We've been asked by the coastal monitoring offices for a moored ocean data buoy, a 3 m discus. It sits out all year measuring wind (two independent sensors, both at least 2.4 m above the sea), air, rain, visibility, waves, current and salinity, and radios it home. The electronics average 7.5 W at 12 V and must run 500 hours without sun. Think salt water, -20 to 55 °C, IP67. Ships do hit these things, so one hole in the side mustn't sink it. We'd build about 20 a year.

The quay crane is good for 2,000 kg, mooring line excluded. By road, no load may stand taller than 2.6 m with the instruments off. The mooring crew keep their 30 mm shackle and swivel (35 mm pin, 48 mm jaw), and the mooring can pull 30 kN. Workboats tie up to it and snatch at 10 kN. Technicians climb on it, so allow 1,000 N wherever someone stands or hangs on. They also change batteries at sea: no battery over 35 kg, and its connections no more than 600 mm below the opening they work through. The water sensors must be swappable afloat without opening the dry part of the hull. The wind sensors clamp to 33.7 mm pipe.

On money: the bare structure, without instruments, panels and batteries, should cost us under 20,000 euros. We're a marine fabrication yard with steel and light-alloy welding, plate and tube work, a machine shop, a composites bay and a paint hall. Foundries, forges, plastics moulders, rubber firms and electronics houses nearby all take small orders.

The designer's answer:

## What the sea and the crew ask for

The largest load is the mooring. At 1,690 kg the hull has about 2.7 t of buoyancy left up to the deck's edge, and the deck's cone adds 0.3 t. So 30 kN is roughly the pull that drags the whole buoy under, and everything from keel to shackle must carry it. The other loads are a 10 kN snatch on a bollard, a 1,000 N person on the tower, and the lift by crane.

Energy sets the batteries. 7.5 W for 500 h is 3.75 kWh, or 313 Ah at 12 V. Three 100 Ah batteries fall short; four give 400 Ah and are 78% discharged at the end. Two of 200 Ah would hold the same, but each would weigh about 60 kg and break the 35 kg limit. The chosen ones weigh 31 kg.

## A steel hull without a mould

A moulded shell needs a 3 m tool, which 20 hulls a year would have to pay for. A welded aluminium hull is lighter, but the crane limit doesn't demand it and the plate costs more. The cost aim therefore picks 4 mm S235, cut by laser, rolled and painted after welding.

The shell is 2,820 mm across, and a hollow rubber fender brings it to 3,000. A flat keel and two cones form the underside. Up to the chine they hold 1.41 m³, so the buoy floats about 445 mm below the deck's edge. The waterplane puts the metacentre 1.6 m above the centre of buoyancy (2.6 m⁴ / 1.65 m³), which is nearly 1 m above the deck's edge. The deck slopes 6 degrees, so water runs off.

Four bulkheads join a central well to the side and make four dry bays of about 1 m³. One flooded bay costs 1 t of the 2.7 t in reserve; a hole right at a bulkhead costs 2 t.

The plating is drawn onto keel, well, bulkheads and frames, which serve as its mould. Butts have a 1.5 mm root gap set by two nibs. Deck seams are turned so that none crosses an opening.

## Batteries under the hatch, tower around it

Batteries and electronics go in the central well, 930 mm across, where their weight doesn't heel the buoy. The hatch is 504 mm across inside, and a battery of 394 by 110 mm passes it upright. A raised tray brings handles and terminals to 471 to 487 mm below the rim.

A single central mast would be simpler, but it would stand on the hatch. Four leaning legs leave the middle open, and an eye under the middle platform hangs plumb above it. A 31 kg battery on a rope over a block loads that eye with about 610 N.

The legs are 60 by 5 aluminium angle. The open section can be painted all over, and cable conduits lie in its corner. Each foot is pinned by a 16 mm shoulder screw in acetal sleeves, which keep aluminium off steel. Conduits cross the joint through a clamped hose and carry no load.

## Standing and hanging on

If one strut of the guard ring carried the whole person as a cantilever, the foot of a solid 35 mm bar would see 1,000 N × 365 mm / 4,209 mm³ = 87 MPa. Welded 6061 yields at about 100 there, and a factor of about 1.5 is usual where a person hangs on. A 40 by 5 tube would still reach 85 MPa, so the struts are solid 40 mm bar: 365,000 / 6,283 = 58 MPa. The ring is taken as a straight beam resting on two struts. A 35 by 5 tube would see 82 MPa there, so the ring is solid too, of 35 mm bar: 82 × 3,113 / 4,209 = 61 MPa. Its two butt welds go through the full depth of the bar, whose ends are bevelled for them, and lie midway between struts, so they need a proof load.

## Two wind sensors that miss each other

Each vane sweeps a radius of 380 mm, but among the other instruments on the platform their posts stand only 487 mm apart. They are therefore set 272 mm apart in height. The upper fin passes 54 mm above the lower one. The lower propeller's axis is 2,248 mm above the deck's edge, about 2.7 m above the sea.

## Water sensors in open wells

Sensors fixed in the bottom would mean hauling out. Instead two pipes of 240 mm bore pass right through the hull. Each sensor hangs from its well's lid, and its lead plugs into a socket on the deck. Three uneven lugs let the lid go back at one heading only, which the current profiler needs.

## Ballast and mooring on a bridle

Ballast inside the keel would sit some 0.4 m below the waterline. Hung on a three-legged bridle, it sits 1.25 m below, so each kilogram does about three times the work. Four sand-cast iron discs weigh about 210 kg; iron is cheap by the kilogram, and one pattern serves all.

If the 30 kN came fully sideways at the mooring eye, one keel pad would be pulled with 30 × 1.07 / (1.5 × 0.6) = 36 kN. Its four M16 bolts clamp with 200 kN, on bare metal, because paint under a bolted face creeps. A pressed-in steel bush, 46 mm long and bored 35.5 mm for the 35 mm pin, fills the 48 mm jaw and takes the wear. The swivel is rated at 85 kN.

## Lid, air and gas

The lid squeezes a 10 mm sponge gasket by 3 mm. No axis on the buoy is driven; a hand lifts the lid with about 80 N at its edge, by estimate. Open at 130 degrees, its arms rest on a stop bar and a spring plunger with a 12 mm pin locks one of them, so a roll of the buoy can't drop it.

The well breathes through three membrane plugs under a cap. Battery gas stays out of it: a tube takes the gas up a conduit to a flame arrester on the tower.

## Power and cables

Four 40 W panels face four ways. The load is 180 Wh a day, or 1.1 hours of full sun averaged over all four. Whether the darkest month gives that has to be worked out for the site. Three cables and the gas tube come down two conduits, cross the dry bays below them and enter the well through glands. The radios hang under the top platform, so no antenna lead enters the hull.

## How the shop makes it

At 20 a year only the ballast earns a pattern. Plate is laser cut, and the thickest pieces plasma cut, then drilled and tapped. The legs of tower and bridle and the posts are sawn stock; conduits and handles are bent. Threaded bosses, pins and knobs are turned. Instruments, panels, batteries, fender, anodes and swivel are bought.

## Building and servicing

The hull is plated, closed, air-tested by bay and painted. The bridle is bolted on with its ballast. Shelves go down the hatch and are wired dead; batteries follow, outer two first. The welded tower is lifted on while the cable plugs are drawn up its conduits, then pinned at four feet. Service leaves the tower in place: batteries leave by the hatch, sensors by their wells.

## Check against the brief

- **Diameter:** met, 3,000 mm over the fender.
- **Crane limit 2,000 kg:** 1,690 kg by estimate, and about 1,750 with the two batteries asked for below; to be backed by a weight list with paint, welds and cables, then weighed.
- **Road height 2.6 m:** met. The bare tower is tallest at 2.28 m, and hull and bridle travel separately.
- **Wind at 2.4 m:** met, 2.7 m at the lower sensor. Both clamp to 33.7 mm posts.
- **500 h at 7.5 W:** missed in the cold. The rated capacity lasts 640 h, but at -20 °C the four batteries would give about 60%, 240 Ah or 384 h; this is to be tested. Two more must stand beside them in the well: 360 Ah, or 576 h when new, so they must be renewed before they lose 13% of that. A row of six fits between its walls, but the ends take the place of the leak switch and of several cables, and the outer hold-down rods come under the hatch's edge. New places for these, and a way to reach the rods, have to be worked out. The model that follows still lacks the two batteries, which holds up its release.
- **Battery weight and reach:** met, 31 kg and at most 505 mm, at the gas ports.
- **Sensors swapped afloat:** met; no dry space is opened.
- **One hole:** enough buoyancy by volume; the heel with two bays flooded is to be calculated before release, then tested.
- **Mooring 30 kN:** bolts and swivel hold. Bridle legs, head, welds and keel plate aren't yet shown to hold, and still need sums for strength and fatigue. A pull slanting along the shackle pin gives an estimated 165 MPa at the bush's edge; to be proof-loaded.
- **Snatch 10 kN:** met, as S235 yields at 225 MPa or more: 96 MPa in the post with the line at the crossbar and 166 MPa with it at the cap; the crossbar itself sees 190 MPa with the line at its end, 80 mm from the post.
- **Person 1,000 N:** steps, struts, ring and top plate hold by calculation. A step sees 1,000 × 320 / 4 / 680 = 118 MPa midway, where unwelded 6061 yields at about 240. A strut's foot reaches up to 58 of about 100 MPa, and the ring 61. Under a strut, a top plate of 6 mm would reach about 94 MPa at the weld's toe by estimate, with the ring sharing the load between struts; welded 5052 yields at about 80. The plate is therefore 10 mm thick: 94 × (6/10)² = 34 MPa. It also reaches 5 mm past its frame on each side; flush with it, the struts' feet would come within 2 mm of its edge and couldn't be welded all round. Struts, top plate, the ring's butt welds and the lower rails are to be proof-loaded. Taken as resting on the legs, a rail sees 1,000 × 360 × 863 / 1,223 / 3,155 = 81 MPa at its panel bearers' welds, short of a factor of 1.5, so it first needs a heavier angle or a closer sum.
- **IP67 and -20 to 55 °C:** to be tested.
- **20,000 euros:** not costed; every part has yet to be priced. Plain steel, flat-cut plate, stock sections and a single pattern serve it.

Still open: the chain isn't insulated from the hull, so the zinc anodes need renewing every year, which the buyer is to be asked about. The well must be aired before anyone works in it. An open hatch alone doesn't do that, so the crew needs a service kit, not in the model yet, with a spark-proof blower with a hose, and a meter for oxygen and hydrogen. Recovery from a capsize has not been worked out, and must be before the first launch.

design.py (build123d, millimetres) builds the pieces and their assembly, and ends with product, the parts list, where each made piece names the folder of its shop programs. Part 1 of 4:

FILE: design.py
"""A moored 3 m discus buoy: a steel hull, an aluminium tower, and instruments for wind, waves and water."""

import math

from build123d import *


def sin(angle):
    return math.sin(math.radians(angle))


def cos(angle):
    return math.cos(math.radians(angle))


def tan(angle):
    return math.tan(math.radians(angle))


def polar(r, azimuth):
    return r * cos(azimuth), r * sin(azimuth)


# Heights count from the deck's edge, and azimuths from +x toward +y.
rim_height = 2400  # above the foot of the mooring swivel
touch = 0.1  # where one piece is clamped on another and fillet-welded
root_gap, nib_w, nib_angles = 1.5, 25, (90, 180)  # in the plating's butts and round what passes it; two nibs set the gap, and are dressed back where the fit comes up tight
slit_turn = 4  # a large opening is slit to the plate's rim, so that the plate rolls true and closes round its pipe or flange; the slit is welded shut

# Hull
hull_r = 1410
skin = 4
deck_slope = 6
deck_overhang, deck_azimuths = 4, (13, 103, 193, 283)  # the deck laps over the side, and no seam crosses an opening
side_depth = 200
chine = (1340, -480)  # radius and height at which the bilge meets the bottom
keel_edge, keel_t = (750, -880), 8
keel_top = keel_edge[1] + skin / 2
keel_bottom = keel_top - keel_t
well_r = 465  # central instrument well
well_gland_z, well_glands = -150, (10, 18, 80, 190, 198, 260)
bulkhead_azimuths, frame_azimuths = (45, 135, 225, 315), (0, 90, 180, 270)
frame_web, frame_beam, frame_scallop = 80, 130, 45
bracket_t, keel_bracket = 6, (270, 220)
rim_bar_t, rim_bar_h, rim_bar_arc = 15, 70, 89.5
rim_bar_r = hull_r + touch + rim_bar_t
fender_r, fender_h, fender_z = 1500, 102, -47
fender_back, fender_bore, fender_sleeve_d, fender_sleeve_wall, fender_sleeve_h = 16, 44, 16, 1.5, 14
fender_azimuths, fender_bolt_angles = (22, 112, 202, 292), (-40, -24, -8, 8, 24, 40)
anode_r, anode_d, anode_t, anode_seat = 580, 150, 35, 20
boss_d, boss_h, gland_boss_d, gland_boss_h = 25, 25, 28, 8  # weld bosses M12 and M16 x 1.5

# Deck fittings
manhole_r, manhole_azimuths = 1030, (26, 116, 206, 296)
cover_d, cover_t, flange_top = 540, 8, 18
flange_t, flange_bore, flange_thread, flange_drilled = 25, 450, 17.3, 20
cover_bolt_circle, cover_bolts = 490, 16
gasket_t, gasket_set = 3, 2.5  # free and squeezed
handle_d, handle_span, handle_h, handle_bend, handle_offset = 12, 150, 55, 20, 95
pot_r, pot_azimuths, pot_d, pot_wall, pot_top = 990, (71, 251), 250, 5, 130
pot_lid_d, pot_lid_t, pot_screw_r, pot_lug_t, pot_lug_w = 260, 10, 140, 12, 30
pot_lug_angles = (0, 150, 210)  # uneven, so that the sensor goes back at one heading only
pot_cable_at, deck_socket_r, deck_socket_turn = 54, 860, 8
cap_d, cap_tip_d, cap_h, cap_rim_h, cap_thread = 70, 22, 72, 15, 34
hanger_d, hanger_wall, hanger_drain_z, cap_stud, cradle_z = 33.7, 5, 15, 25, -230
cap_recess = (26, 5)  # clears the stud's weld
cradle_d, cradle_t, cradle_screw_r, cradle_turn = 100, 8, 29, 45  # the profiler's beams pass on both sides of the chain
profiler_d, profiler_length, probe_d, probe_length = 130, 480, 76, 500
bollard_r, bollard_azimuths = 1270, (49, 229)
bollard_d, bollard_wall, bollard_h, doubler_d, doubler_t = 70, 5, 258, 150, 10
bollard_cap_d, cap_plate_t, crossbar_d, crossbar_length, crossbar_z = 88, 6, 35, 230, 148
crossbar_cap_d, crossbar_cap_h, crossbar_cap_round = 45, 20, 14
bollard_root, bollard_step_z, bollard_step_r, bollard_step_w = 185, -150, 1160, (140, 260)
eye_r, eye_azimuths, eye_t, eye_base, eye_hole_z, eye_hole_d, eye_crown_r = 1300, (135, 315), 20, 190, 92, 36, 40

# Hatch
coaming_r, coaming_t, coaming_top = 258, 6, 265
lid_d, lid_t, lid_z = 556, 6, 272
skirt_r, skirt_t, skirt_h = 266, 4, 22
hatch_gasket_t, hatch_gasket_w = 10, 13  # closed-cell EPDM, squeezed by 3
hinge_x, hinge_z, hinge_y, hinge_t, hinge_play, hinge_bore, hinge_pin_d = -285, 258, 100, 10, 1, 14, 13.7
hinge_head_play = 1.5  # between an arm and its pin's head; the paint takes 1.5 of the side play
hinge_boss_r, hinge_lug_r, hinge_arm_reach, hinge_arm_neck, lid_opening = 30, 22, 140, 25, 130
stop_bar_d, stop_bar_length, stop_bar_at, heel_w, heel_reach = 12, 240, (18, -36), 16, 38
plunger_thread, plunger_pin_d, plunger_stroke, plunger_length, plunger_knob = 20, 12, 11, 38, (33, 22)  # M20 x 1.5
plunger_guide, plunger_stem_d, plunger_along, plunger_play, plunger_boss_r = 20, 7, 36, 2.5, 17  # the paint on heel and stop bar takes 1.4 of the play
vent_d, vent_top = 70, 64
vent_cap_d, vent_cap_h, vent_cap_wall = 98, 35, 5
vent_foot, vent_h, vent_post_d = -12, 44, 22
vent_way_d, vent_way_r, vent_way_angles, vent_way_thread = 10.5, 23, (0, 120, 240), 14
breather_h, breather_stud = 10, 10  # M12 x 1.5
knob_d, knob_tip_d, knob_h, knob_eye_d, knob_eye_z = 28, 16, 37, 5, 31
knob_stud, knob_relief, knob_thread, knob_drilled = 18, (2.5, 9.4), 16, 20
lanyard_eye_x, lanyard_eye_r, lanyard_eye_z, lanyard_eye_d = 105, 9, 10, 8
dog_x, dog_z, dog_t, dog_w, dog_reach, dog_swing = 205, 250, 8, 24, 42, 90
keeper_reach, keeper_ends, keeper_ramp = 20, (-16, 30), 17
dog_boss_d, dog_boss_h, spindle_d, spindle_head_d, spindle_head_h = 40, 35, 16, 22, 58
spindle_tail, spindle_flats, seal_groove_d, seal_groove_w, seal_z = 26, 9, 12.8, 2.65, 22
dog_stop_d, dog_stop_length, dog_stop_at, tab_reach, tab_w, tab_t = 12, 32, 32, 34, 28, 8
switch_azimuth, switch_r, switch_z, switch_nose, switch_tail = 35, 232, 246, 24, 35
switch_gap, flag_w, flag_t = 2.5, 24, 6

# Tower
lean, ridge_top, tower_top = 31, 407.4, 1516
leg_size, leg_wall = 60, 5
pin_r, pin_z, lug_w, lug_t, tongue_w, tongue_t = 1230, 78, 70, 10, 60, 12
pin_d, pin_length, pin_thread, pin_head = 16, 40, 18, (24, 11)  # ISO 7379 shoulder screw 16 x 40, M12
tongue_bore, sleeve_d, sleeve_bore, sleeve_flange_d, sleeve_flange_t = 22, 22.1, 16.2, 40, 3  # 1 of play on each side in the fork
earth_boss_at, earth_deck_at, earth_lug_t, earth_lug_reach = (38, leg_wall, 70), (94.5, 1000), 3, 42  # at the rear foot
foot_plate, foot_plate_r, foot_plate_z = (84, 100, 8), 1224, 120
rail_size, rail_wall, rail_z = 50, 5, 602
step_size, step_wall, step_length, step_r = 30, 3, 320, 845
platform_side, bar_size, bar_wall, platform_t = 575, 45, 3, 6
top_plate_side, top_plate_t = 585, 10  # carries the guard ring, and leaves room to weld its struts all round
middle_z, top_z = 1000, tower_top + bar_size + top_plate_t
brace_w, brace_t, brace_slope, brace_foot_r = 60, 6, 34, 339
ring_r, ring_z, ring_d = 720, 1756, 35
strut_d, strut_foot_r = 40, 355
mast_r, mast_azimuth, mast_d, mast_top, mast_thread = 340, 172, 16, 2080, 20
stay_d, stay_z, stay_spread = 8, 2058, 28
reflector_reach, reflector_t, reflector_along, reflector_drop = 115, 3, 490, 12
conduit_d, conduit_wall, conduit_inset, conduit_bend = 32, 3, 57, 80
stub_r, stub_foot, stub_slant = 1142, 15, 112
conduit_z, conduit_run, conduit_swing, clip_t, clip_heights = 1045, 390, 15, 5, (430, 900)
loop_d, loop_side, loop_bend, loop_heights = 5, 40, 20, (360, 1505)
hose_d, hose_length, hose_gap, hose_clamp_w, hose_clamp_at = 41, 72, 12, 12, 22
grommet_seat, grommet_h, grommet_lip, grommet_offset = 26, 15, 4, 6
riser_d, riser_wall, riser_spots = 25, 3, ((-32, -30), (16, 30))
hub_flats, hub_h, hub_hole = 32, 24, 40  # watertight hubs for 25 mm conduit

# Solar panels, 40 W
panel_w, panel_length, panel_t, panel_tilt, panel_foot = 600, 515, 35, 46, (666, 606)
panel_rim, panel_back_flange, cell_columns, cell_rows, cell_size = 14, 42, 9, 4, (63, 121)
panel_screw_at, panel_screw_rows = 268, (100, 415)
bearer_size, bearer_wall, bearer_gauge = 30, 3, 17

# Posts on the platforms: 1 inch and 1 1/2 inch pipe
post_d, big_post_d, post_wall, spare_post_d = 33.7, 48.3, 5, 28
low_wind_at, high_wind_at, low_wind_z, high_wind_z = (45, -300), (172, 170), 2248, 2520
short_antenna_at, long_antenna_at, lantern_at, antenna_post_h = (-170, -130), (-58, 280), (-165, 170), 205
dome_at, barometer_at, short_post_h = (-275, -40), (185, -130), 125
visibility_at, visibility_post_h, visibility_clamp_h = (222, -120), 272, 150
shield_at, shield_post_h, shield_clamp_h, spare_at, spare_post_h = (-198, 160), 198, 130, (-172, -50), 85
tall_gusset, short_gusset, gusset_t, gusset_land = (28, 130), (22, 70), 4, 4
socket_depth, socket_wall, set_screw_z = 35, 6, 18
rain_gauge_at, rain_gauge_d, rain_gauge_h, rain_gauge_screws = (-305, 150), 160, 176, ((-45, 10), (45, 10))
top_box_at, top_box, top_box_screws = (-15, 0), (130, 110, 100), ((0, -42), (0, 42))
middle_box_at, middle_box, middle_box_screws = (20, 0), (210, 200, 170), ((-80, -75), (80, -75), (80, 75), (-80, 75))
compass_at, compass_box, compass_screws = (85, 215), (70, 50, 26), ((0, -14), (0, 14))  # high above the steel
gas_outlet_at, gas_outlet_heading, gas_outlet_h, gas_inlet_z, gas_outlet_stud = (-90, 185), 225, 100, 55, 14  # behind the middle box
hoist_eye_base, hoist_eye_drop, hoist_eye_r, hoist_eye_d, hoist_eye_t = 100, 35, 22, 20, 12
gland_d, gland_length, tapped_depth = 16, 18, 18
plug_d, plug_length, plug_seat, plug_thread = 15, 38, 4, 9  # M12 x 1 plugs to IEC 61076-2, which pass the conduit
radio_plug_d, plug_threads = 19, dict(trunk=(12, 1), radio=(16, 0.75), solar=(12, 1))  # the M16 plug to IEC 61076-2-106 is drawn up its conduit first
deck_socket_h, deck_plug_d, deck_plug_length, deck_plug_thread = 8, 22, 38, 14
# The radios hang inside the top frame; their places count along its sides
radio_box, radio_port_at, radio_port_z = (110, 70, 35), 15, 24
radio_at = dict(mobile=(-148, -140, 90), uhf=(130, -115, 90), ais=(100, 150, 180))
radio_grommet_at = dict(mobile=(-148, 1, 90), uhf=(130, 33, 270), ais=(-46, 150, 0))
gnss_at, gnss_d, gnss_h, gnss_stud = (212, 165), 46, 16, 18
antenna_d, short_antenna_h, long_antenna_h, whip_h, radome_screw_z, whip_screw_z = 27, 352, 504, 940, 165, 55

# Wind monitor, about the crossing of its two axes; the nose points along +x
wind_heading, blade_angles = -43, (32, 8)
tail_reach, fin_root, fin_tip, fin_span, fin_t = 380, 243, 285, 218, 3
body_r, nose_start, nose_end, hub_end, spinner_end = 17, 50, 150, 181, 192
propeller_d, propeller_pitch, blade_depth, blade_t = 180, 294, 24, 1.6
vane_skirt_d, vane_neck_z, vane_skirt_z, wind_base_z, wind_ring_z, wind_socket_z = 42, -42, -134, -249, -286, -190
vane_bearing, vane_bearing_zs = (15, 24, 5), (-47, -129)  # 6802
shaft_bearing, shaft_bearing_xs = (4, 13, 5), (40, 145)  # 624
wind_slit = 3
vane_room_r, transducer_r, pot_z, coil_z, magnet_x = 13, 11, (-30, -12), (-12, 4), (20, 28)

# Bridle and mooring
bridle_azimuths, pad_r, pad_d, pad_t, keel_pad_t, pad_bolt_at = (90, 210, 330), 600, 220, 15, 25, 60
bridle_d, bridle_wall, head_z, head_d, head_t, head_leg_r = 76.1, 5, -1830, 640, 20, 260
leg_plug_d, leg_plug_length = 20, 26
ballast_d, ballast_t, ballast_count, ballast_bore, ballast_draft = 400, 65, 4, 60, 3
ballast_land_d, ballast_land_h, ballast_clamp_spots = 140, 2.5, ((-100, 0), (100, 0))  # the two holes hold a disc while it is milled
spigot_d, spigot_length, spigot_bore, spigot_thread, spigot_bevel, ballast_bolt = 55, 272, 25, 54, 10, 280
mooring_eye_z, mooring_eye_r, mooring_eye_t, mooring_eye_base, mooring_rib = -1985, 70, 40, 360, (140, 80)
eye_bore, bush_d, bush_length = 50, 50.08, 46
eye_clamp_spots = ((-100, 100), (100, 100))  # hold the eye while it is bored
shackle_bar, shackle_pin_d, shackle_jaw, shackle_length = 30, 35, 48, 120  # 30 mm forged shackle

# Inside the central well
battery, battery_play, terminal_at, terminal_h = (110, 394, 286), 2, (27, -170), 18  # 12 V 100 Ah, front terminals
gas_port_y, gas_tube_d, gas_barb_d, gas_barb_z, gas_barb_reach = 165, 8, 6, 12, 18
tray_top, tray_t, tray_lip, tray_relief = -526, 3, 30, 12  # handles, posts and nuts lie within 500 of the hatch's rim
tray_bearer_size, tray_bearer_wall, tray_bearer_y = 60, 6, 120
rack_rod_y, rack_rod, rack_gap, hold_down = 90, 340, 16, (200, 40, 10)
terminal_fuse, terminal_fuse_at, terminal_fuse_bar = (22, 22, 20), 30, 3
fuse_stud_h, boot_wall, boot_hole_z, battery_sensor_reach, sensor_battery = 14, 1.5, 26, 32, 1
shelf_size, shelf_y, shelf_z, shelf_fixing = (440, 190, 4), 300, -280, (207, 70)  # on both sides of the batteries' way up
ledge_corner, ledge_t = (194, 215), 8
logger_at, logger_box, logger_wall, logger_lid_t, logger_lid_screw = (-42, 33), (300, 120, 55), 3, 10, (142, 52)
board_size, board_at, board_z = (260, 80, 1.6), (40, 8), 20  # the board's datum is its middle screw's line
board_holes = [(x, -20) for x in (-164, -84, -47, 0, 84)] + [(x, 34) for x in (-164, -84, 84)] + [(44, -34)]
terminal_xs = dict(radios=-130, supply=-76, leak=-54, hatch=-33, tower=3.5, wave=33, probe=55, profiler=77)
terminal_row, wire_z = -34, board_z + 5
fuse_block_at, fuse_block, isolator_at, isolator = (30, -45), (90, 70, 48), (158, -45), (68, 68, 45)
charger_at, charger = (-115, -45), (140, 75, 45)
wave_sensor_at, wave_sensor_d, wave_sensor_h = (122, 20), 134, 110
unit_screws = ((-24, 0), (24, 0))
leak_switch_at, leak_stem_at, leak_stem = (-290, 240), 42, 575

# Clearance holes, and the sizes of the standard parts: across flats, head height, nut heights, washers
clear = {3: 3.2, 4: 4.5, 6: 6.6, 8: 9, 12: 13.5, 16: 17.5}
across_flats = {6: 10, 8: 13, 10: 16, 12: 18, 16: 24, 24: 36}
head_h = {6: 4, 8: 5.3, 12: 7.5, 16: 10, 24: 15}
nut_h, lock_nut_h = {12: 10.8, 16: 14.8}, {10: 11.4, 12: 14.4, 16: 19.6}
washer, wedge_washer = {12: (13, 24, 2.5), 16: (17, 30, 3)}, {16: (17, 25.4, 3), 24: (25.3, 39, 3.2)}

UP = (Align.CENTER, Align.CENTER, Align.MIN)
DOWN = (Align.CENTER, Align.CENTER, Align.MAX)
CUT = Mode.SUBTRACT


# Sizes that follow from those above
def deck_z(r):
    """The deck's upper face."""
    return (hull_r - r) * tan(deck_slope)


def ridge_r(z):
    """The outer corner of a leg."""
    return ridge_top + (tower_top - z) * tan(lean)


def shortened(a, b, at_a, at_b):
    way = (Vector(*b) - Vector(*a)).normalized()
    return tuple(Vector(*a) + way * at_a)[:2], tuple(Vector(*b) - way * at_b)[:2]


# The cones' mid-surfaces (radius, height)
bottom_slope = math.degrees(math.atan2(chine[1] - keel_edge[1], chine[0] - keel_edge[0]))
bilge_slope = math.degrees(math.atan2(-side_depth - chine[1], hull_r - skin / 2 - chine[0]))
chine_gap = skin / 2 * tan((bilge_slope - bottom_slope) / 2) + touch / 4
deck_line = [(r, deck_z(r) - skin / 2 / cos(deck_slope)) for r in (coaming_r - coaming_t, hull_r + deck_overhang)]
bilge_line = shortened(chine, (hull_r - skin / 2, -side_depth), chine_gap, skin / 2 * tan(90 - bilge_slope) + touch / 2)
bottom_line = shortened(keel_edge, chine, 0, chine_gap)
keel_r = keel_edge[0] - skin / 2 * sin(bottom_slope) - touch / 2
quarter, half = [arc - math.degrees(touch / hull_r) for arc in (90, 180)]
well_top, side_top = [deck_z(r) - skin / cos(deck_slope) - touch for r in (well_r, hull_r)]
coaming_foot = deck_z(coaming_r - coaming_t) + touch
pot_floor = keel_edge[1] + (pot_r - keel_edge[0]) * tan(bottom_slope)
pot_foot = pot_floor - 20
pot_lid_top = pot_top + pot_lid_t
hanger_length = pot_top - cradle_z - cradle_t
bollard_length = bollard_root + doubler_t + bollard_h
crossbar_at = bollard_root + doubler_t + crossbar_z
foot_top = foot_plate_z + foot_plate[2]
leg_length = (tower_top - foot_top) / cos(lean)
face_lean = math.degrees(math.atan(tan(lean) / math.sqrt(2)))
leg_half = leg_size / math.sqrt(2)
rail_out = (ridge_r(rail_z) - leg_half / cos(lean) + leg_half) / math.sqrt(2)
rail_half = (ridge_r(rail_z) - leg_half / cos(lean) - leg_half) / math.sqrt(2)
rail_foot = rail_z - rail_size * cos(face_lean) - rail_wall * sin(face_lean)
bar_middle = (platform_side - bar_size) / 2
brace_inset = (leg_wall * math.sqrt(2) + brace_t / 2) / cos(lean)
brace_length = (ridge_r(middle_z) - brace_inset - brace_foot_r) / (cos(brace_slope) + sin(brace_slope) * tan(lean))
strut_slope = math.degrees(math.atan2(ring_z - top_z, ring_r - strut_foot_r))
strut_length = math.hypot(ring_z - top_z, ring_r - strut_foot_r)
cope_d, cope_at = ring_d + 0.5, strut_length + touch
stay_foot = Vector(*polar(ring_r, stay_spread), ring_z)
stay_line = Vector(mast_r, 0, stay_z) - stay_foot
stay_slope = math.degrees(math.asin(stay_line.normalized().Z))
stay_way, ring_way = stay_line.normalized(), Vector(*polar(1, stay_spread + 90))
stay_seat = (stay_way - ring_way * stay_way.dot(ring_way)).normalized()  # the stay's foot lies flat against the ring
stay_stand_off = ring_d / 2 / stay_way.dot(stay_seat)
stay_length = stay_line.length - stay_stand_off - mast_d / 2 / cos(stay_slope)
knee_z = tower_top - (stub_r + conduit_inset / cos(lean) - ridge_top) / tan(lean)
conduit_start = stub_slant + hose_gap
conduit_rise = (conduit_z - knee_z) / cos(lean) - conduit_start
bearer_below = ((rail_out - panel_foot[0]) * sin(face_lean) + (panel_foot[1] - rail_z) * cos(face_lean)) / sin(panel_tilt + face_lean)
bearer_length = bearer_below + (panel_foot[0] - platform_side / 2) / cos(panel_tilt)
bridle_top = keel_bottom - keel_pad_t - pad_t
bridle_lean = math.degrees(math.atan2(pad_r - head_leg_r, bridle_top - head_z))
bridle_length = math.hypot(pad_r - head_leg_r, bridle_top - head_z)
heel_angle = math.degrees(math.atan2(*stop_bar_at[::-1]) - math.asin((heel_w + stop_bar_d) / 2 / math.hypot(*stop_bar_at))) - lid_opening
plunger_at = tuple(Vector(plunger_along, -(heel_w + plunger_pin_d) / 2 - plunger_play).rotate(Axis.Z, heel_angle + lid_opening))[:2]
spindle_h = dog_boss_h + 0.3
rack_rod_at = (battery[0] + (battery_play + rack_gap) / 2, rack_rod_y)
battery_xs = [i * rack_rod_at[0] + j * (battery[0] + rack_gap) / 2 for i in (-1, 1) for j in (-1, 1)]
tray = (2 * battery_xs[-1] + battery[0] + 2 * battery_play, battery[1] + 2 * battery_play)
terminal_spots = [(side * terminal_at[0], terminal_at[1]) for side in (-1, 1)]  # plus, minus
battery_top = tray_top + battery[2]
tray_bearer_heel, tray_bearer_toe = [math.sqrt((well_r - skin - touch) ** 2 - y**2) for y in (tray_bearer_y, tray_bearer_y + tray_bearer_size)]
rack_rod_spots = [(i * rack_rod_at[0], j * rack_rod_at[1]) for i in (-1, 1) for j in (-1, 1)]
pad_bolt_spots = [(i * pad_bolt_at, j * pad_bolt_at) for i in (-1, 1) for j in (-1, 1)]
leg_plug_spots = [polar(head_leg_r, a) for a in bridle_azimuths]
lid_screw_spots = [(i * logger_lid_screw[0], j * logger_lid_screw[1]) for i in (-1, 1) for j in (-1, 1)]
panel_screw_spots = [(i * panel_screw_at, y) for i in (-1, 1) for y in panel_screw_rows]
cover_bolt_spots = [polar(cover_bolt_circle / 2, (k + 0.5) * 360 / cover_bolts) for k in range(cover_bolts)]
cradle_screw_spots = [polar(cradle_screw_r, a) for a in (0, 120, 240)]
pot_screw_spots = [polar(pot_screw_r, a) for a in pot_lug_angles]
vent_way_spots = [polar(vent_way_r, a) for a in vent_way_angles]
shelf_fixing_spots = [(i * shelf_fixing[0], j * shelf_fixing[1]) for i in (-1, 1) for j in (-1, 1)]
ledge_spots = [(shelf_fixing[0], shelf_y + j * shelf_fixing[1]) for j in (-1, 1)]


# Frames in which pieces are drawn and placed
def turn(azimuth):
    return Rot(0, 0, azimuth)


def on_deck(azimuth, r):
    """Square to the deck, with x down its slope."""
    return turn(azimuth) * Pos(r, 0, deck_z(r)) * Rot(0, deck_slope, 0)


def radial(azimuth, r, z):
    """z points outward."""
    return turn(azimuth) * Pos(r, 0, z) * Rot(0, 90, 0)


def upright(thickness):
    """Stands a flat piece on its x axis, centred on its thickness."""
    return Rot(90, 0, 0) * Pos(0, 0, -thickness / 2)


def spots(place, points):
    return [(place * Pos(*p)).position for p in points]


leg_way, leg_inward = Vector(-sin(lean), 0, cos(lean)), Vector(-cos(lean), 0, -sin(lean))
leg_frame = Plane((ridge_r(foot_top), 0, foot_top), leg_inward + Vector(0, 1, 0), leg_way)
knee_frame = Plane((stub_r, 0, knee_z), leg_inward, leg_way)
rail_frame = Plane((rail_out, 0, rail_z), (sin(face_lean), 0, -cos(face_lean)), (0, 1, 0))
panel_frame = Plane((panel_foot[0], 0, panel_foot[1]), (0, 1, 0), (sin(panel_tilt), 0, cos(panel_tilt)))
stay_frames = [Plane(Vector(foot.X, side * foot.Y, foot.Z), Vector(0, 0, 1) - way * way.Z, way) for side in (1, -1)
               for foot, way in [(stay_foot + stay_way * stay_stand_off, Vector(stay_way.X, side * stay_way.Y, stay_way.Z))]]
reflector_frame = Plane(rail_frame.origin + rail_frame.x_dir * reflector_drop + Vector(0, reflector_along, 0), (0, 1, 0), -rail_frame.y_dir)


# Sketches and features that several pieces share
def ring_section(d, wall):
    with BuildSketch(mode=Mode.PRIVATE) as section:
        Circle(d / 2)
        Circle(d / 2 - wall, mode=CUT)
    return section.sketch


def angle_section(size, wall):
    with BuildSketch(mode=Mode.PRIVATE) as section:
        Polygon((0, 0), (size, 0), (size, wall), (wall, wall), (wall, size), (0, size), align=None)
    return section.sketch


def outline(*points, plane=Plane.XZ):
    with BuildSketch(plane, mode=Mode.PRIVATE) as section:
        Polygon(*points, align=None)
    return section.sketch


def bar(section, length, start=(0, 0), end=(0, 0)):
    """A length of stock along z, whose ends are sawn at (mitre, bevel)."""
    spare = 300
    extrude(Pos(0, 0, -spare) * section, amount=length + 2 * spare, dir=(0, 0, 1))
    split(bisect_by=Plane((0, 0, 0), z_dir=(-tan(start[0]), -tan(start[1]), 1)), keep=Keep.TOP)
    split(bisect_by=Plane((0, 0, length), z_dir=(-tan(end[0]), -tan(end[1]), 1)), keep=Keep.BOTTOM)


def holes(d, places, depth=60):
    """Holes that reach that depth to both sides of their places."""
    with Locations(*places):
        Cylinder(d / 2, 2 * depth, mode=CUT)


def round_on(place, d, length, mode=Mode.ADD):
    with Locations(place):
        Cylinder(d / 2, length, align=UP, mode=mode)


def block_on(place, size, mode=Mode.ADD):
    with Locations(place):
        Box(*size, align=UP, mode=mode)


def turned(profile):
    """A solid of revolution from its outside (r, z), given from the top down."""
    revolve(outline((0, profile[0][1]), *profile, (0, profile[-1][1])), Axis.Z)


def groove(z, width, root_d):
    extrude(Pos(0, 0, z) * ring_section(root_d + 10, 5), amount=width, mode=CUT)


def hexagon(d, height):
    with BuildSketch(mode=Mode.PRIVATE) as flats:
        RegularPolygon(across_flats[d] / 2, 6, major_radius=False)
    extrude(flats.sketch, amount=height)


def along_plate(line, azimuth):
    """Lies on a plate's mid-surface at its outer edge, with x toward its inner one."""
    inner, outer = [Vector(*polar(r, azimuth), z) for r, z in line]
    return Plane(outer, inner - outer, (outer - inner).cross(Vector(*polar(1, azimuth + 90))))


def butt_edge(line, azimuth):
    """Sets the plate's edge at that azimuth back by the root gap, but for two nibs."""
    length = math.dist(*line)
    with BuildSketch(along_plate(line, azimuth), mode=Mode.PRIVATE) as gap:
        with Locations((length / 2, 0)):
            Rectangle(length + 20, 2 * root_gap)
            with GridLocations(length / 2, 0, 2, 1):
                Rectangle(nib_w, 4 * root_gap, mode=CUT)
    extrude(gap.sketch, amount=skin, both=True, mode=CUT)


def slit(line, azimuth, at_r):
    """From the opening at that place to the plate's outer edge."""
    (r0, _), (r1, _) = line
    with Locations(along_plate(line, azimuth + slit_turn)):
        Box(2 * math.dist(*line) * (r1 - at_r) / (r1 - r0), root_gap, 2 * skin, mode=CUT)


def cone_plate(line, arc):
    """A sector of the hull's skin, centred on +x."""
    a, b = Vector(*line[0]), Vector(*line[1])
    out = Vector(a.Y - b.Y, b.X - a.X).normalized() * (skin / 2)
    corners = [tuple(p)[:2] for p in (a - out, b - out, b + out, a + out)]
    revolve(turn(-arc / 2) * outline(*corners), Axis.Z, arc)
    butt_edge(line, arc / 2)


def shell(r, t, z0, z1, arc=360):
    """A rolled band of that outside radius, starting on +x."""
    revolve(outline((r - t, z0), (r, z0), (r, z1), (r - t, z1)), Axis.Z, arc)


def nibs(d):
    """The two nibs of an opening, drawn as rays from its middle."""
    with BuildSketch(mode=Mode.PRIVATE) as rays:
        with Locations(*[turn(a) for a in nib_angles]):
            Rectangle(d, min(nib_w, d / 2), align=(Align.MIN, Align.CENTER))
    return rays.sketch


def round_opening(place, d):
    """The opening for a pipe or flange that stands square to the plate, with the root gap all round it."""
    with BuildSketch(mode=Mode.PRIVATE) as opening:
        Circle(d / 2 + root_gap)
        add(nibs(d), mode=CUT)
        Circle(d / 2 + touch)
    extrude(place * opening.sketch, amount=20, both=True, mode=CUT)


def pipe_opening(line, azimuth, at_r=pot_r, d=pot_d):
    """The opening for an upright pipe, with the root gap all round it, cut square to the cone whose mid-surface runs along that line."""
    (r0, z0), (r1, z1) = line
    rise = (z1 - z0) / (r1 - r0)

    def on_cone(p):
        r = math.hypot(p.X, p.Y)
        return Vector(p.X, p.Y, z0 + (r - r0) * rise), Vector(-rise * p.X / r, -rise * p.Y / r, 1).normalized()

    def rims(gap):
        rim = []
        for out in (Vector(*polar(1, azimuth + a)) for a in range(0, 360, 10)):
            tilt = abs(on_cone(centre + out * d / 2)[1].dot(out))
            rim.append(on_cone(centre + out * (d / 2 + gap + tilt * skin / 2)))
        ends = [[p + normal * ((height - (p - centre).dot(square)) / normal.dot(square)) for p, normal in rim] for height in (-15, 15)]
        return [Face(Wire([Edge.make_spline(points, periodic=True)])) for points in ends]

    centre, square = on_cone(Vector(*polar(at_r, azimuth)))
    with BuildPart(mode=Mode.PRIVATE) as opening:
        loft(rims(root_gap), ruled=True)
        extrude(Plane(centre, Vector(*polar(1, azimuth), rise), square) * nibs(d), amount=20, both=True, mode=CUT)
    loft(rims(touch), ruled=True, mode=CUT)
    add(opening.part, mode=CUT)


def bent(section, radius, *points):
    """Stock that starts along +z and follows the points with bends of one radius."""
    with BuildLine(mode=Mode.PRIVATE) as path:
        FilletPolyline(*points, radius=radius)
    sweep(Pos(*points[0]) * section, path.wire())


def hull_inside(inset, roof):
    """The hull's section outside the well, drawn in by inset from the plating and by roof from the deck."""
    off = skin / 2 + inset

    def bottom(r):
        return r, keel_edge[1] + (r - keel_edge[0]) * tan(bottom_slope) + off / cos(bottom_slope)

    def bilge(r):
        return r, chine[1] + (r - chine[0]) * tan(bilge_slope) + off / cos(bilge_slope)

    inner, outer = well_r + inset, hull_r - skin - inset
    knuckle_r = keel_edge[0] - off * tan(bottom_slope / 2)
    chine_r = chine[0] - off * (1 / cos(bilge_slope) - 1 / cos(bottom_slope)) / (tan(bilge_slope) - tan(bottom_slope))
    deck = [(r, deck_z(r) - (skin + roof) / cos(deck_slope)) for r in (outer, inner)]
    return outline((inner, keel_top + inset), bottom(knuckle_r), bottom(chine_r), bilge(outer), *deck, plane=Plane.XY)


def lug_outline(centre, r, left, right):
    """A round crown whose two flanks run tangent to it from the ends of its base."""
    def touch(p, sense):
        to = Vector(*p) - Vector(*centre)
        angle = math.degrees(math.atan2(to.Y, to.X) + sense * math.acos(r / to.length))
        return tuple(Vector(*centre) + Vector(*polar(r, angle)))[:2]

    with BuildSketch(mode=Mode.PRIVATE) as lug:
        Polygon(left, right, touch(right, 1), touch(left, -1), align=None)
        with Locations(centre):
            Circle(r)
    return lug.sketch


# Hull: the keel plate, central well, bulkheads and frames are the mould that the plating is drawn onto
def make_keel_plate():
    with BuildPart() as keel:
        Cylinder(keel_r, keel_t, align=UP)
    return keel.part


def make_central_well():
    with BuildPart() as well:
        shell(well_r, skin, keel_top, well_top)
        holes(gland_boss_d, [radial(a, well_r, well_gland_z) * FLIP for a in well_glands], 2 * skin)
    return well.part


def make_bulkhead():
    with BuildPart() as bulkhead:
        extrude(hull_inside(touch, touch), amount=skin, dir=(0, 0, 1))
    return bulkhead.part


def make_web_frame():
    with BuildPart() as frame:
        with BuildSketch() as opening:
            add(hull_inside(frame_web, frame_beam))
            fillet(opening.vertices(), 50)
        with BuildSketch() as web:
            add(hull_inside(touch, touch))
            with Locations((stub_r, deck_z(stub_r))):
                SlotOverall(4 * frame_scallop, 2 * frame_scallop, rotation=90, mode=CUT)  # way for the conduit's cables
        extrude(web.sketch, amount=skin, dir=(0, 0, 1))
        extrude(opening.sketch, amount=skin, both=True, mode=CUT)
    return frame.part


def make_keel_bracket():
    """Leads the pull of a bridle leg into the central well, where no web frame does."""
    reach, height = keel_bracket
    with BuildPart() as knee:
        with BuildSketch() as web:
            with Locations((well_r, keel_top)):
                Polygon((0, -50), (reach, -50), (reach, 20), (20, height), (0, height), align=None)
            add(hull_inside(touch, touch), mode=Mode.INTERSECT)
        extrude(web.sketch, amount=bracket_t, dir=(0, 0, 1))
    return knee.part


def make_bottom_plate():
    with BuildPart() as bottom:
        cone_plate(bottom_line, half)
        pipe_opening(bottom_line, 0)
        slit(bottom_line, 0, pot_r)
    return bottom.part


def make_bilge_plate():
    with BuildPart() as bilge:
        cone_plate(bilge_line, quarter)
    return bilge.part


def make_side_plate():
    with BuildPart() as side:
        shell(hull_r, skin, -side_depth, side_top, quarter)
        butt_edge([(hull_r - skin / 2, z) for z in (-side_depth, side_top)], quarter)
    return side.part


def make_rim_bar():
    with BuildPart() as rim:
        shell(rim_bar_r, rim_bar_t, fender_z - rim_bar_h / 2, fender_z + rim_bar_h / 2, rim_bar_arc)
        holes(12, [radial(rim_bar_arc / 2 + a, rim_bar_r, fender_z) for a in fender_bolt_angles], 15)
    return rim.part


def make_well_deck_plate():
    """The quarter of the deck that holds a sensor well, its socket and a manhole."""
    middle = deck_azimuths[1]
    with BuildPart() as deck:
        cone_plate(deck_line, quarter)
        round_opening(on_deck(manhole_azimuths[1] - middle, manhole_r), cover_d)
        slit(deck_line, manhole_azimuths[1] - middle, manhole_r)
        pipe_opening(deck_line, pot_azimuths[0] - middle)
        holes(gland_boss_d + 4 * touch, [on_deck(pot_azimuths[0] + deck_socket_turn - middle, deck_socket_r)], 10)
    return deck.part


def make_conduit_deck_plate():
    """The quarter that holds a conduit's stub, a manhole and a bollard."""
    middle = deck_azimuths[0]
    with BuildPart() as deck:
        cone_plate(deck_line, quarter)
        pipe_opening(deck_line, frame_azimuths[0] - middle, stub_r, conduit_d)
        round_opening(on_deck(manhole_azimuths[0] - middle, manhole_r), cover_d)
        slit(deck_line, manhole_azimuths[0] - middle, manhole_r)
        round_opening(on_deck(bollard_azimuths[0] - middle, bollard_r), bollard_d)
    return deck.part


def tapped_boss():
    with BuildPart() as boss:
        Cylinder(boss_d / 2, boss_h, align=UP)
        chamfer(boss.edges().filter_by(GeomType.CIRCLE).sort_by(Axis.Z)[-1], 1)
        holes(12, [(0, 0)])
    return boss.part


def make_weld_boss():
    return tapped_boss()


def make_gland_boss():
    with BuildPart() as boss:
        Cylinder(gland_boss_d / 2, gland_boss_h, align=UP)
        chamfer(boss.edges().filter_by(GeomType.CIRCLE).sort_by(Axis.Z)[-1], 1)
        holes(16, [(0, 0)])  # M16 x 1.5
    return boss.part


def make_fender_sleeve():
    """The screw is drawn up on it, and squeezes the rubber by 2."""
    return pipe(fender_sleeve_d, fender_sleeve_wall, fender_sleeve_h)


# Manholes
def make_manhole_flange():
    """A solid ring that is let into the deck and welded all round; its threads are blind, so that none leaks into the bay."""
    with BuildPart() as flange:
        extrude(ring_section(cover_d, (cover_d - flange_bore) / 2), amount=flange_t)
        mouths = [(*p, flange_t) for p in cover_bolt_spots]
        holes(12, mouths, flange_thread)
        holes(10.2, mouths, flange_drilled)
    return flange.part


def make_manhole_gasket():
    with BuildPart() as gasket:
        extrude(ring_section(cover_d - 4, (cover_d - flange_bore) / 2 - 4), amount=gasket_t)
        holes(clear[12], cover_bolt_spots)
    return gasket.part


def make_manhole_cover():
    with BuildPart() as cover:
        Cylinder(cover_d / 2, cover_t, align=UP)
        holes(clear[12], cover_bolt_spots)
    return cover.part


def staple(d, span, height, bend):
    with BuildPart() as bow:
        with BuildSketch() as rod:
            Circle(d / 2)
        bent(rod.sketch, bend, (0, -span / 2, 0), (0, -span / 2, height), (0, span / 2, height), (0, span / 2, 0))
    return bow.part


def make_cover_handle():
    return staple(handle_d, handle_span, handle_h, handle_bend)


# Sensor wells
def make_sensor_well():
    """Goes in once the plating is welded; where its two openings are 3 out of line, it leans by a quarter of a degree."""
    with BuildPart() as well:
        bar(ring_section(pot_d, pot_wall), pot_top - pot_foot, start=(bottom_slope, 0))
    return well.part


def make_well_lug():
    with BuildPart() as lug:
        with BuildSketch():
            with Locations((pot_screw_r - pot_lug_w / 2, 0)):
                SlotOverall(2 * pot_lug_w, pot_lug_w)
            Circle(pot_d / 2 + touch, mode=CUT)
        extrude(amount=pot_lug_t)
        holes(8, [(pot_screw_r, 0)])
    return lug.part


def make_well_lid():
    """One weldment with the hanger tube and the cradle plate, which a jig sets to the lid's ears."""
    with BuildPart() as lid:
        with BuildSketch():
            Circle(pot_lid_d / 2)
            for spot, angle in zip(pot_screw_spots, pot_lug_angles):
                SlotCenterPoint(polar(pot_screw_r - pot_lug_w, angle), spot, pot_lug_w)
        extrude(amount=pot_lid_t)
        holes(clear[8], pot_screw_spots)
        holes(grommet_seat, [(0, pot_cable_at)])  # the sensor's plug passes
        holes(12, [(0, -90)])  # the air passes as the water rises and falls
    return lid.part


cap_profile = [(cap_tip_d / 2 - 2, cap_h), (cap_tip_d / 2, cap_h - 2), (cap_d / 2, cap_rim_h), (cap_d / 2, 0)]


def make_hanger_cap():
    """The knob by which the lid is lifted."""
    with BuildPart() as cap:
        turned(cap_profile)
        round_on((0, 0), *cap_recess, CUT)
        holes(16, [(0, 0)], cap_thread)  # M16
        holes(14, [(0, 0)], cap_thread + 4)
        holes(8, [radial(a, cap_d / 2, cap_rim_h / 2) for a in (0, 180)], 15)  # for a hook spanner
    return cap.part


def make_hanger_tube():
    with BuildPart() as hanger:
        extrude(ring_section(hanger_d, hanger_wall), amount=hanger_length)
        holes(6, [radial(180, hanger_d / 2, hanger_drain_z)], 10)  # vent and drain
    return hanger.part


def make_cradle_plate():
    with BuildPart() as cradle:
        Cylinder(cradle_d / 2, cradle_t, align=UP)
        holes(clear[6], cradle_screw_spots)
        holes(gland_d + 1, [polar(cradle_screw_r, 60)])  # for the sensor's connector, which lets it fit one way only
    return cradle.part


# Bollards and lifting eyes
def disc(d, t):
    with BuildPart() as plate:
        Cylinder(d / 2, t, align=UP)
    return plate.part


def make_bollard_doubler():
    with BuildPart() as doubler:
        Cylinder(doubler_d / 2, doubler_t, align=UP)
        round_opening(Pos(), bollard_d)
    return doubler.part


def make_bollard_post():
    """Passes through the deck into its step, so that both plates take a line's pull in their own planes."""
    with BuildPart() as post:
        bar(ring_section(bollard_d, bollard_wall), bollard_length)
        holes(crossbar_d, [radial(90, 0, crossbar_at)])
    return post.part


def make_bollard_step():
    """A level plate in the corner between a bulkhead, which lies along +x, and the side."""
    edge, (narrow, wide) = skin / 2 + touch, bollard_step_w
    post_r = bollard_r - (deck_z(bollard_r) - bollard_step_z - bracket_t / 2) * tan(deck_slope)
    with BuildPart() as step:
        with BuildSketch():
            Polygon((bollard_step_r, edge), (hull_r, edge), (hull_r, wide), (hull_r - 60, wide), (bollard_step_r, narrow), align=None)
            Circle(hull_r - skin - touch, mode=Mode.INTERSECT)
        extrude(amount=bracket_t)
        round_opening(turn(bollard_azimuths[0] - bulkhead_azimuths[0]) * Pos(post_r, 0), bollard_d + bracket_t * tan(deck_slope))
    return step.part


def make_bollard_cap():
    return disc(bollard_cap_d, cap_plate_t)


def make_crossbar():
    return disc(crossbar_d, crossbar_length)


def make_crossbar_cap():
    with BuildPart() as cap:
        Cylinder(crossbar_cap_d / 2, crossbar_cap_h, align=UP)
        fillet(cap.edges().filter_by(GeomType.CIRCLE).sort_by(Axis.Z)[-1], crossbar_cap_round)
    return cap.part


def make_lifting_eye():
    with BuildPart() as eye:
        extrude(lug_outline((0, eye_hole_z), eye_crown_r, (-eye_base / 2, 0), (eye_base / 2, 0)), amount=eye_t)
        holes(eye_hole_d, [(0, eye_hole_z)])
    return eye.part


def make_foot_lug():
    with BuildPart() as lug:
        left, right = [(x, deck_z(pin_r + x) + touch - pin_z) for x in (-lug_w / 2, lug_w / 2)]
        extrude(lug_outline((0, 0), lug_w / 2, left, right), amount=lug_t)
        holes(pin_d, [(0, 0)])
    return lug.part


def make_conduit_stub():
    with BuildPart() as stub:
        knee = Vector(0, 0, knee_z - stub_foot)
        bent(ring_section(conduit_d, conduit_wall), conduit_bend, (0, 0, 0), knee, knee + leg_way * stub_slant)
    return stub.part


# Hatch
def make_coaming():
    with BuildPart() as coaming:
        shell(coaming_r, coaming_t, coaming_foot, coaming_top)
    return coaming.part


def make_hatch_lid():
    with BuildPart() as lid:
        Cylinder(lid_d / 2, lid_t, align=UP)
        holes(vent_d + 2 * touch, [(0, 0)])
        holes(dog_boss_d + 2 * touch, [(dog_x, 0)])
    return lid.part


def make_lid_skirt():
    with BuildPart() as skirt:
        shell(skirt_r, skirt_t, 0, skirt_h)
    return skirt.part


def make_hatch_gasket():
    with BuildPart() as gasket:
        extrude(ring_section(2 * (skirt_r - skirt_t - 1), hatch_gasket_w), amount=hatch_gasket_t)
    return gasket.part


def make_hinge_lug():
    """Drawn about the hinge pin; its foot passes under the lid's skirt."""
    foot = -hinge_x - math.sqrt(coaming_r**2 - (hinge_y - hinge_t / 2) ** 2) - touch
    with BuildPart() as lug:
        with BuildSketch():
            Circle(hinge_lug_r)
            Polygon(polar(hinge_lug_r, 170), (foot, -60), (foot, -14), (0, -14), align=None)
            add(lug_outline(plunger_at, plunger_boss_r, (foot, -60), polar(hinge_lug_r, 170)))
        extrude(amount=hinge_t)
        holes(10.2, [(0, 0)])
        holes(stop_bar_d + 2 * touch, [stop_bar_at])
    return lug.part


def make_stay_lug():
    """The rear lug. It carries the lid's stay, a spring plunger whose pin shoots out behind the arm's heel and locks it against the stop bar."""
    with BuildPart() as lug:
        add(make_hinge_lug())
        holes(plunger_thread, [plunger_at])  # M20 x 1.5
    return lug.part


def make_hinge_arm():
    """Drawn about the hinge pin; its heel meets the stop bar when the lid is open."""
    seat = lid_z + lid_t - hinge_z
    edge = -hinge_x - math.sqrt((lid_d / 2) ** 2 - (hinge_y - 1.5 * hinge_t - hinge_play) ** 2) - 1
    with BuildPart() as arm:
        with BuildSketch():
            Circle(hinge_boss_r)
            Polygon((0, 0), (edge, seat), (hinge_arm_reach, seat), (hinge_arm_reach, seat + 5), (edge, seat + hinge_arm_neck), polar(hinge_boss_r, 100), align=None)
            with Locations(polar(heel_reach / 2, heel_angle)):
                SlotCenterToCenter(heel_reach, heel_w, rotation=heel_angle)
            with Locations((edge, seat)):
                Rectangle(hinge_arm_reach, 2 * hinge_boss_r, align=(Align.MIN, Align.MAX), mode=CUT)
        extrude(amount=hinge_t)
        holes(hinge_bore, [(0, 0)])
    return arm.part


hinge_grip, hinge_thread = hinge_t + hinge_play + hinge_head_play, 25
hinge_pin_profile = [(4, hinge_grip + hinge_thread), (5, hinge_grip + hinge_thread - 1), (5, hinge_grip), (hinge_pin_d / 2, hinge_grip), (hinge_pin_d / 2, 0)]


def make_hinge_pin():
    with BuildPart() as pin:
        turned(hinge_pin_profile)  # M10 at the tip; its nut draws the shoulder against the lug
        hexagon(12, -head_h[12])
    return pin.part


def make_stop_bar():
    return disc(stop_bar_d, stop_bar_length)


# The central well has no open way to the weather. It breathes through three membranes under the lid's cap, which pass air and hydrogen but no water;
# the batteries' gas stays out of it, and is piped to the tower.
neck_profile = [(5, vent_top + knob_stud), (6, vent_top + knob_stud - 1), (6, vent_top), (vent_post_d / 2, vent_top), (vent_post_d / 2, vent_h), (vent_d / 2, vent_h), (vent_d / 2, vent_foot)]


def make_vent_neck():
    """A breather shuts each of its ways, 10 above the rim of the cap's skirt; the stud M12 carries the cap."""
    with BuildPart() as neck:
        turned(neck_profile)
        groove(vent_top, *knob_relief)
        holes(vent_way_d, vent_way_spots, vent_h)
        holes(12, [(*p, vent_h) for p in vent_way_spots], vent_way_thread)  # M12 x 1.5
    return neck.part


def make_vent_cap():
    with BuildPart() as cap:
        Cylinder(vent_cap_d / 2, vent_cap_h, align=UP)
        chamfer(cap.edges().filter_by(GeomType.CIRCLE).sort_by(Axis.Z)[-1], 3)
        round_on((0, 0), vent_cap_d - 2 * vent_cap_wall, vent_cap_h - vent_cap_wall, CUT)
        holes(13, [(0, 0)])
    return cap.part


knob_profile = [(knob_tip_d / 2 - 2, knob_h), (knob_tip_d / 2, knob_h - 2), (knob_tip_d / 2, 26), (knob_d / 2, 14), (knob_d / 2, 0)]


def make_vent_knob():
    with BuildPart() as knob:
        turned(knob_profile)
        holes(12, [(0, 0)], knob_thread)  # M12
        holes(10.2, [(0, 0)], knob_drilled)
        holes(knob_eye_d, [radial(0, 0, knob_eye_z)])  # for a tommy bar, and the lanyard
    return knob.part


def make_lanyard_eye():
    with BuildPart() as eye:
        extrude(lug_outline((0, lanyard_eye_z), lanyard_eye_r, (-14, 0), (14, 0)), amount=skin)
        holes(lanyard_eye_d, [(0, lanyard_eye_z)])
    return eye.part


def make_dog_boss():
    with BuildPart() as boss:
        extrude(ring_section(dog_boss_d, (dog_boss_d - spindle_d) / 2), amount=dog_boss_h)
        chamfer(boss.edges().filter_by(GeomType.CIRCLE).group_by(Axis.Z)[-1], 1)
    return boss.part


spindle_r = spindle_d / 2 - 0.04
spindle_profile = [(5, spindle_h + spindle_tail), (6, spindle_h + spindle_tail - 1), (6, spindle_h), (spindle_r - 0.5, spindle_h), (spindle_r, spindle_h - 0.5),
                   (spindle_r, 0), (spindle_head_d / 2, 0), (spindle_head_d / 2, -spindle_head_h)]


def make_dog_spindle():
    """Drawn head down: M12 and two flats at the tail, and a groove for an O-ring 12 x 2."""
    with BuildPart() as spindle:
        turned(spindle_profile)
        groove(spindle_h - seal_z - seal_groove_w / 2, seal_groove_w, seal_groove_d)
        for side in (-1, 1):
            block_on((0, side * (spindle_flats / 2 + 3), spindle_h), (20, 6, spindle_tail), CUT)
        holes(10, [radial(90, 0, 14 - spindle_head_h)])  # for a tommy bar
    return spindle.part


def make_dog():
    with BuildPart() as dog:
        with BuildSketch() as finger:
            RectangleRounded(2 * dog_reach, dog_w, 5)  # one end locks, the other meets the stop
        with BuildSketch() as socket:
            Circle(6.15)
            Rectangle(20, spindle_flats + 0.3, mode=Mode.INTERSECT)
        extrude(finger.sketch, amount=dog_t)
        extrude(socket.sketch, amount=dog_t, mode=CUT)
    return dog.part


def make_dog_stop():
    return disc(dog_stop_d, dog_stop_length)


def tab_outline(reach, start, end):
    """A tab inside the coaming, drawn about the hatch's axis."""
    with BuildSketch(mode=Mode.PRIVATE) as tab:
        with Locations((coaming_r - coaming_t, (start + end) / 2)):
            RectangleRounded(2 * reach, end - start, 5)
        Circle(coaming_r - coaming_t - touch, mode=Mode.INTERSECT)
    return tab.sketch


def make_dog_keeper():
    """The dog runs down a ramp, which squeezes the gasket, and comes to rest on a level land."""
    with BuildPart() as keeper:
        extrude(tab_outline(keeper_reach, *keeper_ends), amount=tab_t)
        split(bisect_by=Plane((0, dog_w / 2, 0), z_dir=(0, -sin(keeper_ramp), cos(keeper_ramp))), keep=Keep.TOP)
    return keeper.part


tab_edge = coaming_r - coaming_t - touch - switch_r


def make_switch_tab():
    """Stands on edge inside the coaming, drawn about the switch, which looks sideways and lies below the rim."""
    with BuildPart() as tab:
        with BuildSketch() as plate:
            with Locations((tab_edge, 0)):
                Rectangle(tab_reach, tab_w, align=(Align.MAX, Align.CENTER))
            fillet(plate.vertices().group_by(Axis.X)[0], 5)
        extrude(amount=tab_t)
        holes(12, [(0, 0)])  # M12 x 1
    return tab.part

def make_switch_flag():
    """Hangs from the lid and passes the switch's face, so that a falling lid lands on its gasket and the coaming alone."""
    with BuildPart() as flag:
        with BuildSketch() as plate:
            with Locations((0, lid_z - switch_z)):
                Rectangle(flag_w, lid_z - switch_z + flag_w / 2, align=(Align.CENTER, Align.MAX))
            fillet(plate.vertices().group_by(Axis.Y)[0], 5)
        extrude(amount=flag_t)
    return flag.part


# Tower
def make_leg():
    with BuildPart() as leg:
        level = (face_lean, face_lean)
        bar(angle_section(leg_size, leg_wall), leg_length, level, level)
    return leg.part


def make_foot_plate():
    with BuildPart() as plate:
        with BuildSketch():
            RectangleRounded(*foot_plate[:2], 5)
        extrude(amount=foot_plate[2])
    return plate.part


def make_foot_tongue():
    with BuildPart() as tongue:
        drop = foot_plate_z - pin_z
        extrude(lug_outline((0, 0), tongue_w / 2, (tongue_w / 2, drop), (-tongue_w / 2, drop)), amount=tongue_t)
        holes(tongue_bore, [(0, 0)])
    return tongue.part


sleeve_h = tongue_t / 2 - 0.2
sleeve_profile = [(sleeve_d / 2 - 0.5, sleeve_h), (sleeve_d / 2, sleeve_h - 0.5), (sleeve_d / 2, 0), (sleeve_flange_d / 2, 0),
                  (sleeve_flange_d / 2, 1.5 - sleeve_flange_t), (sleeve_flange_d / 2 - 1.5, -sleeve_flange_t)]


def make_foot_sleeve():
    """One is pressed into each side of a tongue, and keeps the aluminium off the steel; its flange's chamfer leads into the fork."""
    with BuildPart() as sleeve:
        turned(sleeve_profile)
        holes(sleeve_bore, [(0, 0)])
        chamfer(sleeve.edges().filter_by(GeomType.CIRCLE).group_by(Axis.Z)[0].sort_by(SortBy.RADIUS)[0], 0.5)
    return sleeve.part


def make_earth_boss():
    return tapped_boss()


def make_rail():
    """Each end butts on the edge of a leg's flange."""
    flange = leg_frame.y_dir.rotate(Axis.Z, 45)
    mitre, bevel = [math.degrees(math.atan(-flange.dot(way) / flange.Y)) for way in (rail_frame.x_dir, rail_frame.y_dir)]
    with BuildPart() as rail:
        bar(angle_section(rail_size, rail_wall), 2 * rail_half, (-mitre, -bevel), (mitre, bevel))
    return rail.part


def make_step():
    with BuildPart() as step:
        bar(angle_section(step_size, step_wall), step_length)
    return step.part


def make_platform_bar():
    with BuildPart() as frame_bar:
        with BuildSketch() as box:
            Rectangle(bar_size, bar_size)
            Rectangle(bar_size - 2 * bar_wall, bar_size - 2 * bar_wall, mode=CUT)
        bar(box.sketch, 2 * bar_middle, (-45, 0), (45, 0))
        holes(6, [radial(90, bar_size / 2, bar_middle)], 10)  # vent and drain
    return frame_bar.part


top_box_place, middle_box_place = Pos(*top_box_at) * turn(45), Pos(*middle_box_at) * turn(45)
rain_gauge_place, compass_place = Pos(*rain_gauge_at) * turn(45), Pos(*compass_at) * turn(45)
top_plate_screws = spots(top_box_place, top_box_screws) + spots(rain_gauge_place, rain_gauge_screws) + spots(compass_place, compass_screws)
middle_plate_screws = spots(middle_box_place, middle_box_screws)
radio_places, radio_grommet_places = [{name: turn(45) * Pos(u, v) * turn(a) for name, (u, v, a) in places.items()} for places in (radio_at, radio_grommet_at)]
radio_screws = [p for place in radio_places.values() for p in spots(place, unit_screws)]
gnss_place = turn(45) * Pos(*gnss_at)


def make_top_plate():
    with BuildPart() as plate:
        with BuildSketch():
            Rectangle(top_plate_side, top_plate_side, rotation=45)
            with Locations(rain_gauge_at):
                Circle(rain_gauge_d / 2)
        extrude(amount=top_plate_t)
        holes(8, [low_wind_at, high_wind_at, short_antenna_at, long_antenna_at, lantern_at, dome_at, visibility_at])  # the posts drain
        holes(clear[6], top_plate_screws + radio_screws)
        holes(hub_hole, riser_spots)
        holes(grommet_seat, radio_grommet_places.values())
        holes(clear[12], [gnss_place])
    return plate.part


def make_middle_plate():
    with BuildPart() as plate:
        with BuildSketch():
            Rectangle(platform_side, platform_side, rotation=45)
        extrude(amount=platform_t)
        holes(8, [barometer_at, shield_at, spare_at])  # the posts drain
        holes(clear[6], middle_plate_screws)
        holes(clear[12], [gas_outlet_at])
    return plate.part


def make_hoist_eye():
    """Hangs plumb over the hatch, and takes the block by which the batteries are lowered."""
    with BuildPart() as eye:
        extrude(lug_outline((0, -hoist_eye_drop), hoist_eye_r, (hoist_eye_base / 2, 0), (-hoist_eye_base / 2, 0)), amount=hoist_eye_t)
        holes(hoist_eye_d, [(0, -hoist_eye_drop)])
    return eye.part


def make_brace():
    with BuildPart() as brace:
        with BuildSketch() as flat:
            Rectangle(brace_w, brace_t)
        bar(flat.sketch, brace_length, (90 - brace_slope, 0), (lean - brace_slope, 0))
    return brace.part


def make_panel_bearer():
    with BuildPart() as bearer:
        bar(angle_section(bearer_size, bearer_wall), bearer_length, (0, 90 - panel_tilt - face_lean), (0, -panel_tilt))
        holes(clear[6], [Pos(bearer_gauge, 0, bearer_below + y) * Rot(90, 0, 0) for y in panel_screw_rows], 10)
    return bearer.part


def make_guard_rail():
    """Half of the guard ring, rolled from solid bar. Its ends are drawn square, and are bevelled from two sides before welding, so that the butt welds fill the bar's full depth."""
    with BuildPart() as ring:
        with BuildSketch(mode=Mode.PRIVATE) as rod:
            Circle(ring_d / 2)
        revolve(Pos(ring_r, 0, 0) * Rot(90, 0, 0) * rod.sketch, Axis.Z, 180)
    return ring.part


def make_ring_strut():
    """Solid bar, which the weld at its foot leaves strong enough for a person on the ring; that foot is a compound mitre, and the head is coped to the ring."""
    mitre = math.degrees(math.atan(tan(90 - strut_slope) * cos(45)))
    with BuildPart() as strut:
        with BuildSketch() as rod:
            Circle(strut_d / 2)
        bar(rod.sketch, strut_length - cope_d / 4, (mitre, mitre))
        holes(cope_d, [radial(135, 0, cope_at)])
    return strut.part


def make_mast():
    with BuildPart() as mast:
        Cylinder(mast_d / 2, mast_top - top_z, align=UP)
        holes(10, [(0, 0, mast_top - top_z)], mast_thread)  # M10 for the whip
        holes(8.5, [(0, 0, mast_top - top_z)], mast_thread + 4.5)
    return mast.part


def make_front_stay():
    frame = stay_frames[0]
    foot = [math.degrees(math.atan(-stay_seat.dot(way) / stay_seat.dot(frame.z_dir))) for way in (frame.x_dir, frame.y_dir)]
    with BuildPart() as stay:
        with BuildSketch() as rod:
            Circle(stay_d / 2)
        bar(rod.sketch, stay_length, foot, (stay_slope, 0))
    return stay.part


def make_rear_stay():
    with BuildPart() as stay:
        add(mirror(make_front_stay(), Plane.XZ, mode=Mode.PRIVATE))
    return stay.part


def make_reflector_back():
    with BuildPart() as back:
        with BuildSketch():
            RegularPolygon(reflector_reach, 4)
        extrude(amount=reflector_t)
    return back.part


def make_reflector_fin():
    with BuildPart() as fin:
        reach = reflector_reach - reflector_t
        extrude(outline((-reach, 0), (reach, 0), (0, reach), plane=Plane.XY), amount=reflector_t)
    return fin.part


def make_reflector_wing():
    with BuildPart() as wing:
        reach = reflector_reach - 1.5 * reflector_t
        extrude(outline((0, 0), (reach, 0), (0, reach), plane=Plane.XY), amount=reflector_t)
    return wing.part


def make_tower_conduit():
    with BuildPart() as conduit:
        elbow = Vector(0, 0, conduit_rise)
        bent(ring_section(conduit_d, conduit_wall), conduit_bend, (0, 0, 0), elbow, elbow + Vector(cos(lean), 0, sin(lean)) * conduit_run)
    return conduit.part


def make_conduit_clip():
    """Fills the corner of a leg, and cradles the conduit."""
    centre = conduit_inset / math.sqrt(2)
    with BuildPart() as clip:
        far = leg_size - 10
        extrude(outline((leg_wall, leg_wall), (far, leg_wall), (far, centre - 16), (centre - 16, far), (leg_wall, far), plane=Plane.XY), amount=clip_t)
        holes(conduit_d + 2 * touch, [(centre, centre)])
    return clip.part
